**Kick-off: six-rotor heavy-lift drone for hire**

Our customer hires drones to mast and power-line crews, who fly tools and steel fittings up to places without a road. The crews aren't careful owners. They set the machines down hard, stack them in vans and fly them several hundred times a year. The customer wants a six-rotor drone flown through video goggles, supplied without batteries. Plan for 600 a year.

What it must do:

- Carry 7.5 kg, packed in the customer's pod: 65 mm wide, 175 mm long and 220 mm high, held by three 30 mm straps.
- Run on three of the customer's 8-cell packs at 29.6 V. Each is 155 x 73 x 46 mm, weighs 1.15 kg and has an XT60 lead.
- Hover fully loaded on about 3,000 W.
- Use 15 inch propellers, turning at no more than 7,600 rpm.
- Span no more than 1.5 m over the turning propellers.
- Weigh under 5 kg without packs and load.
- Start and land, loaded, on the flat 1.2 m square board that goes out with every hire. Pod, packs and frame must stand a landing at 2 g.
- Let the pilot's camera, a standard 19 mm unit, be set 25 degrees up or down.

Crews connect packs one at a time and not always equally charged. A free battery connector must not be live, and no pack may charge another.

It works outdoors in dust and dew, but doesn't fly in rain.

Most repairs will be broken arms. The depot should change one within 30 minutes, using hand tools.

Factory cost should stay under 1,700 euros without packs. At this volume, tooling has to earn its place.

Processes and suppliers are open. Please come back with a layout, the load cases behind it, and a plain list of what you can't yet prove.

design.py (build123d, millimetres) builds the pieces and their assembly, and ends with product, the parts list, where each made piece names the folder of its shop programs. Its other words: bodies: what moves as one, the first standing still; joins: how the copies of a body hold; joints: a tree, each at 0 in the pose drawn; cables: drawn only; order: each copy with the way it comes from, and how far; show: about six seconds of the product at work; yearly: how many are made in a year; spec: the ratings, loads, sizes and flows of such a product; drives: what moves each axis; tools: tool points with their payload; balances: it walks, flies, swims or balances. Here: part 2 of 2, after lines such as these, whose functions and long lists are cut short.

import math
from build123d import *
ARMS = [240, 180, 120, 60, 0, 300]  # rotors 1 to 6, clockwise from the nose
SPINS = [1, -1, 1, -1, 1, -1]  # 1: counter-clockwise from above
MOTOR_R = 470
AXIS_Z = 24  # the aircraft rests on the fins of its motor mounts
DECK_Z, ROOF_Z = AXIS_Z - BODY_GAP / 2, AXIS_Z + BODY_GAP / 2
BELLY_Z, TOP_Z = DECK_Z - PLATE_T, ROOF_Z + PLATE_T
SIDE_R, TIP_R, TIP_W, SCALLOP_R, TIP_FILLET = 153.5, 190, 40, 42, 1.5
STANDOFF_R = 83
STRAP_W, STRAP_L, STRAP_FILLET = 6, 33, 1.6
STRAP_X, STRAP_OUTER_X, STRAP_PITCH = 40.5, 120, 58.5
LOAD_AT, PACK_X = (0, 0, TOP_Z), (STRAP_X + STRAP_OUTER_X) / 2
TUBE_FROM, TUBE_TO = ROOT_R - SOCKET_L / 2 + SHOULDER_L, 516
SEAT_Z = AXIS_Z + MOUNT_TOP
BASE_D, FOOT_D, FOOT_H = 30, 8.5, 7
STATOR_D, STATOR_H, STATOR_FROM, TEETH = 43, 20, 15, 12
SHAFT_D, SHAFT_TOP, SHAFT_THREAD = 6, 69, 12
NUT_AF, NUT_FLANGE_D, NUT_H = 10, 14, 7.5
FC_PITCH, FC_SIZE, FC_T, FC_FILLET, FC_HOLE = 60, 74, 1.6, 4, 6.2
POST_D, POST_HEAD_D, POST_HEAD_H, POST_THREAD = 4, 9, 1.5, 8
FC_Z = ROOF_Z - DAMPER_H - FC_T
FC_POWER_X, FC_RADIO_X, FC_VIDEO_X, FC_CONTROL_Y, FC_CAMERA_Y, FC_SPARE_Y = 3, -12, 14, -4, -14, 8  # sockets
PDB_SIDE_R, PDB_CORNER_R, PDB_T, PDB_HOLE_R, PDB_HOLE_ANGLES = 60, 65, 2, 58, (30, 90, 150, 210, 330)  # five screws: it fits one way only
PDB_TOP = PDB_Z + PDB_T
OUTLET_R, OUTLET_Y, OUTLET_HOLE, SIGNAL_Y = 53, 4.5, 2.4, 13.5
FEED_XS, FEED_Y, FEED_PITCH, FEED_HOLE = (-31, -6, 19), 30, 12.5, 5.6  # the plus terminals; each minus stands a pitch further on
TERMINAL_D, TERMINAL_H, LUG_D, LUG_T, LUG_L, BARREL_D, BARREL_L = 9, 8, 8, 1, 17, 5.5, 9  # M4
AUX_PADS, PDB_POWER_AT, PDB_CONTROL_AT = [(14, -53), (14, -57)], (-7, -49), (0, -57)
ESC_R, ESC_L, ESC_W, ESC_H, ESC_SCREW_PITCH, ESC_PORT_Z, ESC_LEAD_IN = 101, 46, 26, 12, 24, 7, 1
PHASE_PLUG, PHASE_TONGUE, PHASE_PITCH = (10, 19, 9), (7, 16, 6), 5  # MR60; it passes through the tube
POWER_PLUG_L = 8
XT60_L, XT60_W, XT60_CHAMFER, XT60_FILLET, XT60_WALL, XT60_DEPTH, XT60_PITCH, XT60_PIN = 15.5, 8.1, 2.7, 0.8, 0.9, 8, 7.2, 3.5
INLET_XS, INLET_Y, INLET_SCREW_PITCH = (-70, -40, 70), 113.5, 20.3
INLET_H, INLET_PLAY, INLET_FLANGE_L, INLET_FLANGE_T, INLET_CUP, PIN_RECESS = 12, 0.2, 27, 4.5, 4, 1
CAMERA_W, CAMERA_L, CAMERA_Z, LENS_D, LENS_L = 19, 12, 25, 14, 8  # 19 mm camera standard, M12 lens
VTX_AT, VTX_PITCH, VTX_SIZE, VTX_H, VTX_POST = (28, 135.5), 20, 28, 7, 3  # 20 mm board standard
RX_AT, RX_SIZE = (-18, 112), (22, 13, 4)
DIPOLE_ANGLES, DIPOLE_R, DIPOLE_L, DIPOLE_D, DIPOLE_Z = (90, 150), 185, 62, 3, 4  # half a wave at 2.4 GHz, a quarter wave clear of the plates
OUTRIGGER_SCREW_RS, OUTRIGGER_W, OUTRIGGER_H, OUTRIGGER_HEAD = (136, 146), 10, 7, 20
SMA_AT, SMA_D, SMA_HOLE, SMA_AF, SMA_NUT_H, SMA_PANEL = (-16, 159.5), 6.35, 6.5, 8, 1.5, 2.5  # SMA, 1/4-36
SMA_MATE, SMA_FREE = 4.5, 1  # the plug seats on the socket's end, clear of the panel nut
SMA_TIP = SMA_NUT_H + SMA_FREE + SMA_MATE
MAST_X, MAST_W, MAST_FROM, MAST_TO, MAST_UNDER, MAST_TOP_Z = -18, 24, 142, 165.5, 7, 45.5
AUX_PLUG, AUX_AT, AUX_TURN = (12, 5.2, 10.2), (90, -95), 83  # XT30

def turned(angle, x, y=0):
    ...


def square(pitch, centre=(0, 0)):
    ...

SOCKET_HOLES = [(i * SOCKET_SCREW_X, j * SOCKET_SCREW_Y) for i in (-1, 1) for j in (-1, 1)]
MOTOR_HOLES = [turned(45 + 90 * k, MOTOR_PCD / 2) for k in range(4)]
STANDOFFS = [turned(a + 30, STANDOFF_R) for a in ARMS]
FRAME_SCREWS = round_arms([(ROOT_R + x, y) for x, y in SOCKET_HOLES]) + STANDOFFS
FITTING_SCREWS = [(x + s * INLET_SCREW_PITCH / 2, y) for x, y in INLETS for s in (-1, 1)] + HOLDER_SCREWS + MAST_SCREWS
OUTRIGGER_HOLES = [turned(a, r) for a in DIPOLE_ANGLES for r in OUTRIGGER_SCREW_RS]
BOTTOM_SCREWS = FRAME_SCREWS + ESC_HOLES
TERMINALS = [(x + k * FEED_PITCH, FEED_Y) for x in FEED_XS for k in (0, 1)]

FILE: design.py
# ======================================================================= wiring
# Packs: three of 8 cells, 29.6 V (33.6 full), each through its XT60 inlet, a 12 AWG pair and two M4 lugs to a switch and a current monitor of
#   its own on the distribution board. While the aircraft is disarmed the switches are open both ways: a free inlet is dead, nothing sparks,
#   and no pack charges another. They close on arming, over a quarter of a second, once all three packs agree within 0.5 V.
#   Closed, each works as an ideal diode and passes current only out of its pack, so the inlet of a pulled pack is dead too.
# Rails: VBAT behind the switches, 100 A in hover. The flight controller allows 280 A for 2 s, which warms an inlet's contacts by 10 K, and then
#   holds each inlet to its 60 A. Two fused converters, fed from any pack, give 12 V 2 A for the video and 12 V 2 A for the load plug; the flight
#   controller draws from both through diodes, so that it outlives a short on either, and makes its own 5 V 1 A and 3.3 V 0.3 A.
# Motors 1 to 6: each from its own 80 A speed controller (26 A in hover, 52 A at peak), fed by a 14 AWG pair with an XT60 plug from the distribution
#   board, which also passes on its two-way DShot pair. The motor's three 14 AWG leads run through the tube and end in an MR60 plug.
#   They have no brakes or encoders: the controllers commutate on the back voltage, are set to let the rotors coast, and are cooled by the bottom plate.
# Flight controller: a supply lead and a control lead (DShot, monitors, arming) from the distribution board. Gyro, accelerometer, barometer and the
#   text overlay for the pilot's video (volts, amps, charge used, warnings) are on the board; one socket is free for a satellite receiver with compass.
# Camera: 12 V and video, to the flight controller. Video transmitter: 12 V, video and control from it, coax to the SMA socket.
# Receiver: 5 V and a serial link, coax to each of its two dipoles. Load plug: 12 V from the distribution board; it lies loose on its leads.
# Keying: no two sockets of the flight controller are alike. JST GH: camera 3 poles, supply 4, receiver 5, satellite receiver 6, transmitter 7, control 11.
# Protection: the controllers limit their own current; a monitor opens its pack's switch on a short (250 A); the battery rail has a surge diode.
#   Two more at each inlet take the leads' current as its switch opens, and a Zener diode guards the switch's gates.
# Soldered cups and lugs are sleeved in glued heat-shrink, the motor leads in braid, and the boards are lacquered; none is drawn
# Stop: the disarm switch on the pilot's radio stops all six drives and opens the three switches. If the link is lost the aircraft levels,
#   sinks at 1 m/s by its barometer and disarms on the ground; with a satellite receiver plugged in it flies home first.
# Service: the leads to the top plate are slack enough to tilt it up about its tail edge. Three plugs free it to stand upright, six lugs altogether.
FEED_WIRE, POWER_WIRE, LOAD_WIRE, CONTROL_LEAD, HARNESS, SIGNAL_WIRE, COAX, THIN_COAX = 4, 3.5, 2, 3, 2.4, 1.6, 1.8, 1.1
FEED_BEND, SWEEP_X, SWEEP_Y = 16.5, 92, 63
FC_SOCKET_Z, FC_EDGE, PLUG_TOP = FC_Z + FC_T + 2, FC_SIZE / 2, PDB_TOP + 5
PLUS, MINUS = "red silicone", "black silicone"
EAST, WEST, NORTH, SOUTH, RISE, FALL = (1, 0, 0), (-1, 0, 0), (0, 1, 0), (0, -1, 0), (0, 0, 1), (0, 0, -1)


def cable(d, finish, stations, angle=0):
    """stations: (point, heading) pairs, turned by angle about the aircraft's axis."""
    return {"d": d, "finish": finish, "through": [["frame", [*turned(angle, *p[:2]), p[2]], [*turned(angle, *w[:2]), w[2]]] for p, w in stations]}


def arm_cables(angle):
    bend, port_z, esc_in = 3 * POWER_WIRE + 0.3, DECK_Z + ESC_PORT_Z, ESC_R - ESC_L / 2
    turn_x, lay = TUBE_TO - bend - POWER_WIRE, POWER_WIRE + 0.1
    phases = [cable(POWER_WIRE, MINUS, [
        ((esc_in + ESC_L + PHASE_PLUG[0], k * PHASE_PITCH, port_z), EAST), ((TUBE_FROM + 4, k * lay, AXIS_Z - 6), EAST), ((TIP_R, k * lay, AXIS_Z - 6), EAST),
        ((turn_x, k * lay, AXIS_Z), EAST), ((turn_x + bend, k * lay, AXIS_Z + bend), RISE),
        ((turn_x, k * lay, AXIS_Z + 2 * bend), WEST), ((MOTOR_R + BASE_D / 2, k * lay, AXIS_Z + 2 * bend), WEST)], angle) for k in (-1, 0, 1)]
    power = [cable(POWER_WIRE, finish, [((OUTLET_R, s * OUTLET_Y, PDB_TOP + POWER_WIRE / 2), EAST), ((esc_in - POWER_PLUG_L, s * XT60_PITCH / 2, port_z), EAST)], angle)
             for finish, s in ((PLUS, 1), (MINUS, -1))]
    signal = cable(SIGNAL_WIRE, "white plastic", [((PDB_SIDE_R, SIGNAL_Y, PDB_TOP + 2), EAST), ((esc_in, ESC_W / 2 - 2.5, port_z), EAST)], angle)
    return phases + power + [signal]


def feed_cables():
    """Each pair sweeps aside for its slack. The plus lead lies on the left, and ends at the inlet's square end."""
    r, cup_z = FEED_BEND, TOP_Z - INLET_H - INLET_CUP / 2
    last_y = INLET_Y - XT60_PIN / 2 - r
    outer = [[((s * 48, SWEEP_Y, 23), (s, 0, 0)), ((s * SWEEP_X, SWEEP_Y, 25), (s, 0, 0)), ((s * (SWEEP_X + r), (SWEEP_Y + last_y) / 2, 27), NORTH),
              ((s * SWEEP_X, last_y, 29), (-s, 0, 0))] for s in (-1, 1)]
    middle = [((23, 95, 24), NORTH), ((23 - r, 95 + r, 25), WEST), ((-7.5, 103.5, 27), (*turned(240, 1), 0)), ((-22, last_y, 29), WEST)]
    return [cable(FEED_WIRE, finish, [
        ((lug_x + k * FEED_PITCH, FEED_Y + LUG_L, PDB_TOP + TERMINAL_H + (BARREL_D - LUG_T) / 2), NORTH),
        *[((p[0] + side * w[1] * (FEED_WIRE + 0.2) / 2, p[1] - side * w[0] * (FEED_WIRE + 0.2) / 2, p[2]), w) for p, w in sweep],
        ((inlet_x + side * XT60_PITCH / 2, last_y + r, cup_z), NORTH)])
        for lug_x, inlet_x, sweep in zip(FEED_XS, INLET_XS, (outer[0], middle, outer[1])) for finish, k, side in ((PLUS, 0, -1), (MINUS, 1, 1))]


def small_cables():
    loop, black = (FC_SOCKET_Z - PLUG_TOP) / 3, "black plastic"
    vtx_z, rx_z, rx_loop = ROOF_Z - VTX_POST - 2.5, DECK_Z + RX_SIZE[2] / 2, (FC_SOCKET_Z - DECK_Z - RX_SIZE[2] / 2) / 2
    tail, out = turned(AUX_TURN, -AUX_PLUG[0] / 2), turned(AUX_TURN, -1)
    tail = (AUX_AT[0] + tail[0], AUX_AT[1] + tail[1])
    load = [cable(LOAD_WIRE, MINUS, [
        ((*tail, z), (*out, 0)), ((tail[0] + r * out[0], tail[1] + r * out[1], z + r), RISE), ((*tail, z + 2 * r), (-out[0], -out[1], 0)),
        ((62, -62 + 3 * k, 22), (-1, 0.5, 0)), ((pad[0] + 8, pad[1] - 4 + 2 * k, PDB_TOP + 10), (-1, 0.4, 0)), ((*pad, PDB_TOP), FALL)])
        for k, pad in zip((1, -1), AUX_PADS) for z, r in [(DECK_Z + AUX_PLUG[2] / 2 + 2.5 * k, 9 - 2.5 * k)]]
    to_dipole = [((OUTRIGGER_SCREW_RS[0] - 4, 0, DECK_Z + OUTRIGGER_H + 1), EAST), ((SIDE_R, 0, DECK_Z + OUTRIGGER_H + 1), EAST),
                 ((DIPOLE_R - 15, 0, DECK_Z + DIPOLE_Z), EAST), ((DIPOLE_R - DIPOLE_D / 2, 0, DECK_Z + DIPOLE_Z), EAST)]
    aerials = [cable(THIN_COAX, black, [((RX_AT[0] + RX_SIZE[0] / 2, RX_AT[1], rx_z), EAST)]),
               cable(THIN_COAX, black, [((RX_AT[0] - RX_SIZE[0] / 2, RX_AT[1], rx_z), WEST), ((*turned(120, 141), DECK_Z + 1), (*turned(210, 1), 0)),
                                        ((*turned(143, 124), DECK_Z + 5), (*turned(235, 1), 0))])]
    for lead, angle in zip(aerials, DIPOLE_ANGLES):
        lead["through"] += cable(THIN_COAX, black, to_dipole, angle)["through"]
    return load + aerials + [
        cable(HARNESS, black, [((*PDB_POWER_AT, PLUG_TOP), RISE), ((-9, PDB_POWER_AT[1] - loop, PLUG_TOP + loop), (-0.2, -1, 0)), ((-13, -112, PLUG_TOP + loop), SOUTH),
                               ((-13, -112 - loop, PLUG_TOP + 2 * loop), RISE), ((-13, -112, FC_SOCKET_Z), NORTH), ((-13, -STANDOFF_R, FC_SOCKET_Z), NORTH),
                               ((FC_POWER_X, -FC_EDGE, FC_SOCKET_Z), NORTH)]),
        cable(CONTROL_LEAD, black, [((*PDB_CONTROL_AT, PLUG_TOP), RISE), ((6, -66, 26), (0.6, -1, 0)), ((20, -98, 28), SOUTH), ((35, -113, 30), EAST), ((50, -98, 32), NORTH),
                                    ((FC_EDGE + 13, FC_CONTROL_Y - 13, FC_SOCKET_Z), NORTH), ((FC_EDGE, FC_CONTROL_Y, FC_SOCKET_Z), WEST)]),
        cable(HARNESS, black, [((0, LENS_L + CAMERA_L - SIDE_R, CAMERA_Z), NORTH), ((-11, -124, CAMERA_Z), WEST), ((-23, -140, CAMERA_Z), SOUTH),
                               ((-25.5, -149, CAMERA_Z + 8), RISE), ((-28, -140, ROOF_Z - 1.8), NORTH), ((-FC_EDGE - 11, FC_CAMERA_Y - 11, FC_SOCKET_Z), NORTH),
                               ((-FC_EDGE, FC_CAMERA_Y, FC_SOCKET_Z), EAST)]),
        cable(HARNESS, black, [((FC_VIDEO_X, FC_EDGE, FC_SOCKET_Z), NORTH), ((VTX_AT[0], VTX_AT[1] - VTX_SIZE / 2, vtx_z), NORTH)]),
        cable(HARNESS, black, [((FC_RADIO_X, FC_EDGE, FC_SOCKET_Z), NORTH), ((RX_AT[0], 124, FC_SOCKET_Z), NORTH), ((RX_AT[0], 124 + rx_loop, rx_z + rx_loop), FALL),
                               ((RX_AT[0], 124, rx_z), SOUTH), ((RX_AT[0], RX_AT[1] + RX_SIZE[1] / 2, rx_z), SOUTH)]),
        cable(COAX, black, [((VTX_AT[0] - VTX_SIZE / 2, VTX_AT[1] + 5, vtx_z), WEST), ((SMA_AT[0] + 8, SMA_AT[1] - 6, AXIS_Z + 2), (-1, 0.8, 0)),
                            ((*SMA_AT, MAST_TOP_Z - SMA_PANEL - MAST_UNDER - 2), RISE)])]


# ======================================================================= product
ROTORS, POLES = range(1, len(ARMS) + 1), range(1, len(TERMINALS) + 1)
MOTOR = "brushless outrunner motor 4320, 350 KV, 29.6 V, 1500 W, sensorless"
PROPELLER, PROP_NUT = "propeller 15 x 8, three blades, 6 mm bore, balanced", "propeller nut M6, low, with nylon insert and serrated flange"
INLET, ANTENNA, PIGTAIL = "XT60E-M panel plug 60 A", "video antenna 5.8 GHz, SMA, 300 long", "SMA bulkhead socket with nut"
BLACK_SCREW, BLACK_ANODISED = "blackened steel", "black anodised"  # the screws are black-oxidised A2 stainless, for the weather


def named(piece, numbers):
    return [f"{piece}-{n}" for n in numbers]


def share(piece, rotor, each):
    """The copies of a piece that belong to one rotor."""
    return named(piece, range(each * (rotor - 1) + 1, each * rotor + 1))


def handed(piece, rotor):
    return f"{piece} {'CCW' if rotor % 2 else 'CW'}-{(rotor + 1) // 2}"


def motor_fixed(n):
    return [f"Motor base-{n}", f"Motor stator-{n}", f"Motor winding-{n}", *share("Motor bearing outer ring", n, 2)]


def motor_turning(n):
    return [f"Motor bell-{n}", handed("Motor shaft", n), f"Motor rotor magnets-{n}", *share("Motor bearing inner ring", n, 2)]


def thread(male, d, pitch, start, end):
    return {"male": male, "d": d, "pitch": pitch, "from": list(start), "to": list(end)}


def put(copies, way=None, travel=20):
    return {"put": copies, "from": list(way), "travel": travel} if way else {"put": copies}


def arm_steps(n, angle):
    outward, left, right = ((*turned(angle + a, 1), 0) for a in (0, 90, -90))
    side_screws, arm_screws = share("Side screw, thread lock", n, 2), share("Arm screw, thread lock", n, 2)
    drive = [put([f"Motor mount-{n}"]), put(motor_fixed(n) + motor_turning(n), RISE), put(share("Motor screw, thread lock", n, 4), FALL, 50)]
    arm = [put([f"Root socket-{n}"]), put([f"Arm tube-{n}"], outward, 50), put(arm_screws[:1], RISE), put(arm_screws[1:], FALL),
           put([f"@drive {n}"], outward, 90),  # the motor's lead and plug go ahead of it through the open tube
           put(side_screws[:1], left), put(side_screws[1:], right), put(share("Clamp screw, thread lock", n, 3), left)]
    return [{"group": f"drive {n}", "steps": drive}, {"group": f"arm {n}", "steps": arm}, put([f"@arm {n}"], RISE, 50),
            put(share("Bottom screw, thread lock", n, len(SOCKET_HOLES)), FALL), put([f"Phase plug-{n}"], outward, 8)]


# Tightening, N m: M2 0.15, M2.5 0.3, clamp and side screws 0.6, other M3 1.2 (0.5 on the board and the dampers), motor screws 2.5, lugs 1.2.
# Propeller nuts 4 over their drag: 3000 N on the serrated collar holds 9 N m, against 1.4 at peak, and each nut's hand tightens it as the rotor drives.
FRAME_COUNT = len(FRAME_SCREWS)
SHAFT_END = thread(True, SHAFT_D, 1, (0, 0, SHAFT_TOP - SHAFT_THREAD), (0, 0, SHAFT_TOP))
NUT_THREAD = thread(False, SHAFT_D, 1, (0, 0, 0), (0, 0, NUT_H))
BASE = [
    put(["Bottom plate-1"]), put(["Insulating film-1"], RISE), put(["Thermal pad-1"], RISE),
    put(named("Standoff", ROTORS) + ["Receiver-1"], RISE),
    put(named("Bottom screw, thread lock", range(FRAME_COUNT - len(STANDOFFS) + 1, FRAME_COUNT + 1)), FALL),
    {"group": "power board", "steps": [put(["Distribution board-1"]), put(named("Battery terminal", POLES), RISE)]},  # its leads are soldered on the bench, over a preheater
    put(named("Board screw", range(1, 6)), FALL), put(named("Board spacer", range(1, 6)), RISE), put(["@power board"], RISE),
    put(named("Lock nut", range(1, 6)), RISE), put(["Load plug-1"], RISE),
    put(named("Power plug", ROTORS), RISE),  # they stand on the board's short, stiff leads, so each speed controller slides on to its plug before it is screwed down
    *[put([f"Speed controller-{n}"], (*turned(a, 1), 0), XT60_DEPTH + 1) for n, a in zip(ROTORS, ARMS)],
    put(named("Bottom screw, thread lock", range(FRAME_COUNT + 1, len(BOTTOM_SCREWS) + 1)), FALL),
    *[step for n in (1, 2) for step in (
        {"group": f"dipole {n}", "steps": [put([f"Dipole holder-{n}"]), put(share("Insert", n + 2, 2), FALL), put([f"Receiver antenna-{n}"], RISE)]}, put([f"@dipole {n}"], RISE))],
    put(named("Fitting screw, thread lock", range(len(FITTING_SCREWS) + 1, len(FITTING_SCREWS + OUTRIGGER_HOLES) + 1)), FALL)]
LID = [
    {"group": "camera", "steps": [put(["Camera holder-1"]), put(named("Insert", (1, 2)), RISE), put(["Camera-1"], NORTH, 30),
                                  put(["Camera screw, locking patch-1"], EAST), put(["Camera screw, locking patch-2"], WEST)]},
    {"group": "antenna foot", "steps": [put(["Antenna holder-1"]), put(named("Insert", (3, 4)), RISE), put(["Antenna socket-1"], FALL), put(["Antenna socket nut-1"], RISE)]},
    {"group": "controller", "steps": [put(["Flight controller-1"]), put(named("Damper", range(1, 5)), RISE), put(named("Damper", range(5, 9)), FALL),
                                      put(named("Damper post", range(1, 5)), FALL)]},  # its five leads are plugged in here, in the open
    {"group": "lid", "steps": [
        put(["Top plate-1"]),
        *[put([f"Battery inlet-{n}", *share("Battery inlet pin", n, 2)], FALL) for n in (1, 2, 3)],
        put(["@camera"], FALL), put(["@antenna foot"], FALL), put(named("Fitting screw, thread lock", range(1, len(FITTING_SCREWS) + 1)), RISE),
        put(["Bumper-1"], RISE), put(["Video transmitter-1"], FALL), put(named("Transmitter screw, thread lock", range(1, 5)), RISE),
        put(["@controller"], FALL), put(named("Damper screw, thread lock", range(1, 5)), RISE)]}]

product = {
    "name": "Hexacopter drone, 15 inch heavy-lift multirotor",
    "yearly": 600,
    "pieces": {
        "Top plate": {"folder": "top_plate", "material": "aluminium 6061-T6", "finish": "grey anodised"},
        "Bottom plate": {"folder": "bottom_plate", "material": "aluminium 6061-T6", "finish": BLACK_ANODISED},
        "Root socket": {"folder": "root_socket", "material": "aluminium 6063-T6", "finish": BLACK_ANODISED},
        "Arm tube": {"folder": "arm_tube", "material": "aluminium 7075-T6", "finish": BLACK_ANODISED},
        "Motor mount": {"folder": "motor_mount", "material": "aluminium 6063-T6", "finish": "aluminium"},
        "Standoff": {"folder": "standoff", "material": "aluminium 6061-T6", "finish": BLACK_ANODISED},
        "Camera holder": {"folder": "camera_holder", "material": "PA12", "finish": "#3a3a3c plastic"},
        "Antenna holder": {"folder": "antenna_holder", "material": "PA12", "finish": "#3a3a3c plastic"},
        "Dipole holder": {"folder": "dipole_holder", "material": "PA12", "finish": "#3a3a3c plastic"},
        "Insulating film": {"folder": "insulating_film", "material": "PET", "finish": "black plastic"},
        "Distribution board": {"folder": "distribution_board", "material": "FR4", "finish": "black plastic"},
        "Flight controller": {"folder": "flight_controller", "material": "FR4", "finish": "black plastic"},
        "Motor base": {"bought": MOTOR, "material": "aluminium", "finish": BLACK_ANODISED, "grams": 23,
                       "threads": [thread(False, 4, 0.7, (*p, 0), (*p, FOOT_H)) for p in MOTOR_HOLES]},
        "Motor stator": {"bought": MOTOR, "material": "steel", "finish": "#26402f paint", "grams": 88},
        "Motor winding": {"bought": MOTOR, "material": "copper", "finish": "copper", "grams": 40},
        "Motor bearing outer ring": {"bought": MOTOR, "material": "steel", "finish": "steel", "grams": 1.8},
        "Motor bearing inner ring": {"bought": MOTOR, "material": "steel", "finish": "steel", "grams": 0.9},
        "Motor shaft CCW": {"bought": MOTOR, "material": "steel", "finish": "stainless steel", "grams": 13, "threads": [SHAFT_END]},
        "Motor shaft CW": {"bought": MOTOR, "material": "steel", "finish": "stainless steel", "grams": 13, "threads": [{**SHAFT_END, "left": True}]},
        "Motor bell": {"bought": MOTOR, "material": "aluminium", "finish": "#202022 paint", "grams": 46},  # an aluminium cap on a steel can
        "Motor rotor magnets": {"bought": MOTOR, "material": "steel", "finish": "nickel", "grams": 35},
        "Propeller CCW": {"bought": PROPELLER + ", CCW", "material": "PA6-GF30", "finish": "#303032 plastic", "grams": 53},
        "Propeller CW": {"bought": PROPELLER + ", CW", "material": "PA6-GF30", "finish": "#303032 plastic", "grams": 53},
        "Propeller lock nut CCW": {"bought": PROP_NUT, "material": "steel", "finish": "zinc steel", "grams": 3.5, "threads": [NUT_THREAD]},
        "Propeller lock nut CW": {"bought": PROP_NUT + ", left-hand", "material": "steel", "finish": "zinc steel", "grams": 3.5, "threads": [{**NUT_THREAD, "left": True}]},

        "Speed controller": {"bought": "brushless speed controller (ESC) 80 A, 8S, cased, with capacitors, XT60 inlet and MR60 socket, braking can be switched off", "material": "aluminium", "finish": BLACK_ANODISED, "grams": 36,
                             "threads": [thread(False, 3, 0.5, (x, 0, 0), (x, 0, 7)) for x in (-ESC_SCREW_PITCH / 2, ESC_SCREW_PITCH / 2)]},
        "Phase plug": {"bought": "MR60 three-pole plug 60 A", "material": "PA6", "finish": "black plastic", "grams": 5},
        "Power plug": {"bought": "XT60 plug 60 A, female", "material": "PA6", "finish": "black plastic", "grams": 3.5},
        "Battery terminal": {"bought": "solder terminal M4, 120 A, tinned", "material": "brass", "finish": "tin", "grams": 3.7,
                             "threads": [thread(False, 4, 0.7, (0, 0, TERMINAL_H), (0, 0, -PDB_T))]},
        "Battery lug": {"bought": "crimp ring lug M4, 4 mm2, tinned", "material": "copper", "finish": "tin", "grams": 1.2},
        "Thermal pad": {"bought": "thermal gap pad 66 x 32 x 3.5, 3 W/mK, insulating", "material": "silicone", "finish": "grey rubber", "grams": 18},
        "Load plug": {"bought": "XT30 plug 15 A", "material": "PA6", "finish": "#f0a826 plastic", "grams": 1.5},
        "Battery inlet": {"bought": INLET, "material": "PA6", "finish": "black plastic", "grams": 2,  # its threads are brass nuts in the flange
                          "threads": [thread(False, 2.5, 0.45, (x, 0, 0), (x, 0, -INLET_FLANGE_T)) for x in (-INLET_SCREW_PITCH / 2, INLET_SCREW_PITCH / 2)]},
        "Battery inlet pin": {"bought": INLET, "material": "brass", "finish": "gold", "grams": 1.2},
        "Damper": {"bought": "silicone gel bush ring 8 x 4.8 x 8, 0.18 N/mm", "material": "silicone", "finish": "black rubber", "grams": 0.3},
        "Damper post": {"bought": "sleeve nut M3, 4 x 15.6, hexagon socket", "material": "steel", "finish": "nickel", "grams": 1.8,
                        "threads": [thread(False, 3, 0.5, (0, 0, 0), (0, 0, -POST_THREAD))]},
        "Board spacer": {"bought": "nylon spacer 7 x 3.2 x 3", "material": "PA6", "finish": "white plastic", "grams": 0.1},
        "Camera": {"bought": "FPV camera 19 mm, analogue, 12 V 1 W", "material": "ABS", "finish": "black plastic", "grams": 9,  # its threads are brass inserts
                   "threads": [thread(False, 2, 0.4, (s * CAMERA_W / 2, 0, 0), (s * (CAMERA_W / 2 - 4), 0, 0)) for s in (-1, 1)]},
        "Video transmitter": {"bought": "video transmitter 5.8 GHz, 12 V 7 W, with heat sink", "material": "aluminium", "finish": BLACK_ANODISED, "grams": 14,
                              "threads": [thread(False, 2, 0.4, (*p, 0), (*p, -7)) for p in square(VTX_PITCH)]},
        "Receiver": {"bought": "diversity radio receiver 2.4 GHz, 5 V 0.5 W", "material": "ABS", "finish": "black plastic", "grams": 2},
        "Receiver antenna": {"bought": "T dipole antenna 2.4 GHz, 62 long, with U.FL lead", "material": "PA6", "finish": "black plastic", "grams": 1.5},
        "Bumper": {"bought": "push-in rubber bumper 5 x 7", "material": "rubber", "finish": "black rubber", "grams": 0.2},
        "Antenna socket": {"bought": PIGTAIL, "material": "brass", "finish": "brass", "grams": 3,
                           "threads": [thread(True, SMA_D, 0.706, (0, 0, -1), (0, 0, SMA_TIP))]},
        "Antenna socket nut": {"bought": "SMA panel nut 1/4-36", "material": "steel", "finish": "blackened steel", "grams": 0.3,
                               "threads": [thread(False, SMA_D, 0.706, (0, 0, 0), (0, 0, SMA_NUT_H))]},
        "Antenna plug": {"bought": ANTENNA, "material": "brass", "finish": "brass", "grams": 3, "threads": [thread(False, SMA_D, 0.706, (0, 0, 0), (0, 0, SMA_MATE))]},
        "Antenna stem": {"bought": ANTENNA, "material": "copper", "finish": "black plastic", "grams": 12},
        "Antenna cap": {"bought": ANTENNA, "material": "PC", "finish": "#e4e4e6 plastic", "grams": 2},
        "Insert": {"bought": "INSERT M2.5x4"},
        "Bottom screw, thread lock": {"bought": "ISO10642 M3x8", "finish": BLACK_SCREW},
        "Top screw, thread lock": {"bought": "ISO10642 M3x8", "finish": BLACK_SCREW},
        "Damper screw, thread lock": {"bought": "ISO10642 M3x8", "finish": BLACK_SCREW},
        "Arm screw, thread lock": {"bought": "ISO10642 M3x8", "finish": BLACK_SCREW},
        "Board screw": {"bought": "ISO10642 M3x12", "finish": BLACK_SCREW},
        "Lock nut": {"bought": "ISO10511 M3"},
        "Terminal screw, locking patch": {"bought": "ISO7380 M4x8", "finish": BLACK_SCREW},
        "Motor screw, thread lock": {"bought": "ISO7380 M4x8", "finish": BLACK_SCREW},
        "Clamp screw, thread lock": {"bought": "ISO7380 M3x8", "finish": BLACK_SCREW},
        "Side screw, thread lock": {"bought": "ISO7380 M3x4", "finish": BLACK_SCREW},
        "Fitting screw, thread lock": {"bought": "ISO7380 M2.5x6", "finish": BLACK_SCREW},
        "Transmitter screw, thread lock": {"bought": "ISO7045 M2x8", "finish": BLACK_SCREW},
        "Camera screw, locking patch": {"bought": "ISO7045 M2x8", "finish": BLACK_SCREW},  # liquid lock would crack the camera's case
    },
    "bodies": {"frame": ["Bottom plate-1"], **{f"rotor {n}": [*motor_turning(n), handed("Propeller", n), handed("Propeller lock nut", n)] for n in ROTORS}},
    "joins": [
        *[[f"Arm tube-{n}", f"Root socket-{n}", "glue"] for n in ROTORS],  # structural epoxy, 30 cm2; the two arm screws clock the tube while it cures, and pin it for good
        *[[f"Motor mount-{n}", f"Arm tube-{n}", "clamp"] for n in ROTORS],
        *[[f"{plug}-{n}", f"Speed controller-{n}", "press"] for n in ROTORS for plug in ("Phase plug", "Power plug")],  # plugged in, and held by their spring contacts
        *[[f"Battery terminal-{n}", "Distribution board-1", "solder"] for n in POLES],
        *[[insert, holder, "press"] for n, holder in enumerate(("Camera holder-1", "Antenna holder-1", "Dipole holder-1", "Dipole holder-2"), 1)
          for insert in share("Insert", n, 2)],  # knurled and set with heat
        *[[f"Receiver antenna-{n}", f"Dipole holder-{n}", "glue"] for n in (1, 2)],
        ["Insulating film-1", "Bottom plate-1", "glue"],  # self-adhesive
        ["Receiver-1", "Bottom plate-1", "glue"],  # foam tape
        ["Bumper-1", "Top plate-1", "snap"],
    ],
    "joints": [{"name": f"rotor {n}", "type": "hinge", "on": "frame", "moves": f"rotor {n}", "at": [*turned(a, MOTOR_R), SEAT_Z + STATOR_FROM], "axis": [0, 0, spin]}
               for n, a, spin in zip(ROTORS, ARMS, SPINS)],
    # 0.027 N m/A: 35 A lasting, 52 A at peak; 7600 rpm
    "drives": [{"joint": f"rotor {n}", "by": [f"Motor stator-{n}", f"Motor rotor magnets-{n}"], "rated": 0.95, "peak": 1.4, "speed": 45600, "brake": False} for n in ROTORS],
    "tools": [{"on": "Top plate-1", "at": LOAD_AT, "payload_kg": 7.5}],
    "balances": True,  # it flies
    "cables": [c for a in ARMS for c in arm_cables(a)] + feed_cables() + small_cables(),
    "order": [
        *BASE,
        *[step for n, a in zip(ROTORS, ARMS) for step in arm_steps(n, a)],
        *LID,
        put(named("Battery lug", POLES), RISE), put(named("Terminal screw, locking patch", POLES), RISE),  # the top plate stands upright at the tail
        put(["@lid"], RISE, 50),
        put(named("Top screw, thread lock", range(1, FRAME_COUNT + 1)), RISE),
        put(["Antenna plug-1", "Antenna stem-1", "Antenna cap-1"], RISE),
        put([handed("Propeller", n) for n in ROTORS], RISE, 30), put([handed("Propeller lock nut", n) for n in ROTORS], RISE),
    ],
    "show": [{"move": {f"rotor {n}": 360 for n in ROTORS}, "seconds": 2}, {"move": {f"rotor {n}": 2520 for n in ROTORS}, "seconds": 4, "steady": True}],
    "spec": {"grams": 4150, "volts": 29.6, "watts": 3000, "rpm": 7600, "use": "aircraft, outdoor",
             "loads": [{"on": "Motor base-1", "newtons": 50, "way": RISE},  # peak thrust; the six arms are alike
                       {"on": "Top plate-1", "newtons": 148, "way": FALL, "at": LOAD_AT},  # the payload at 2 g
                       {"on": "Top plate-1", "newtons": 74, "way": RISE, "at": [STRAP_X - STRAP_W / 2, STRAP_PITCH, ROOF_Z]},  # half of it on one strap end
                       {"on": "Top plate-1", "newtons": 68, "way": FALL, "at": [-PACK_X, 0, TOP_Z]}]},  # the batteries at 2 g, all in one bay
}
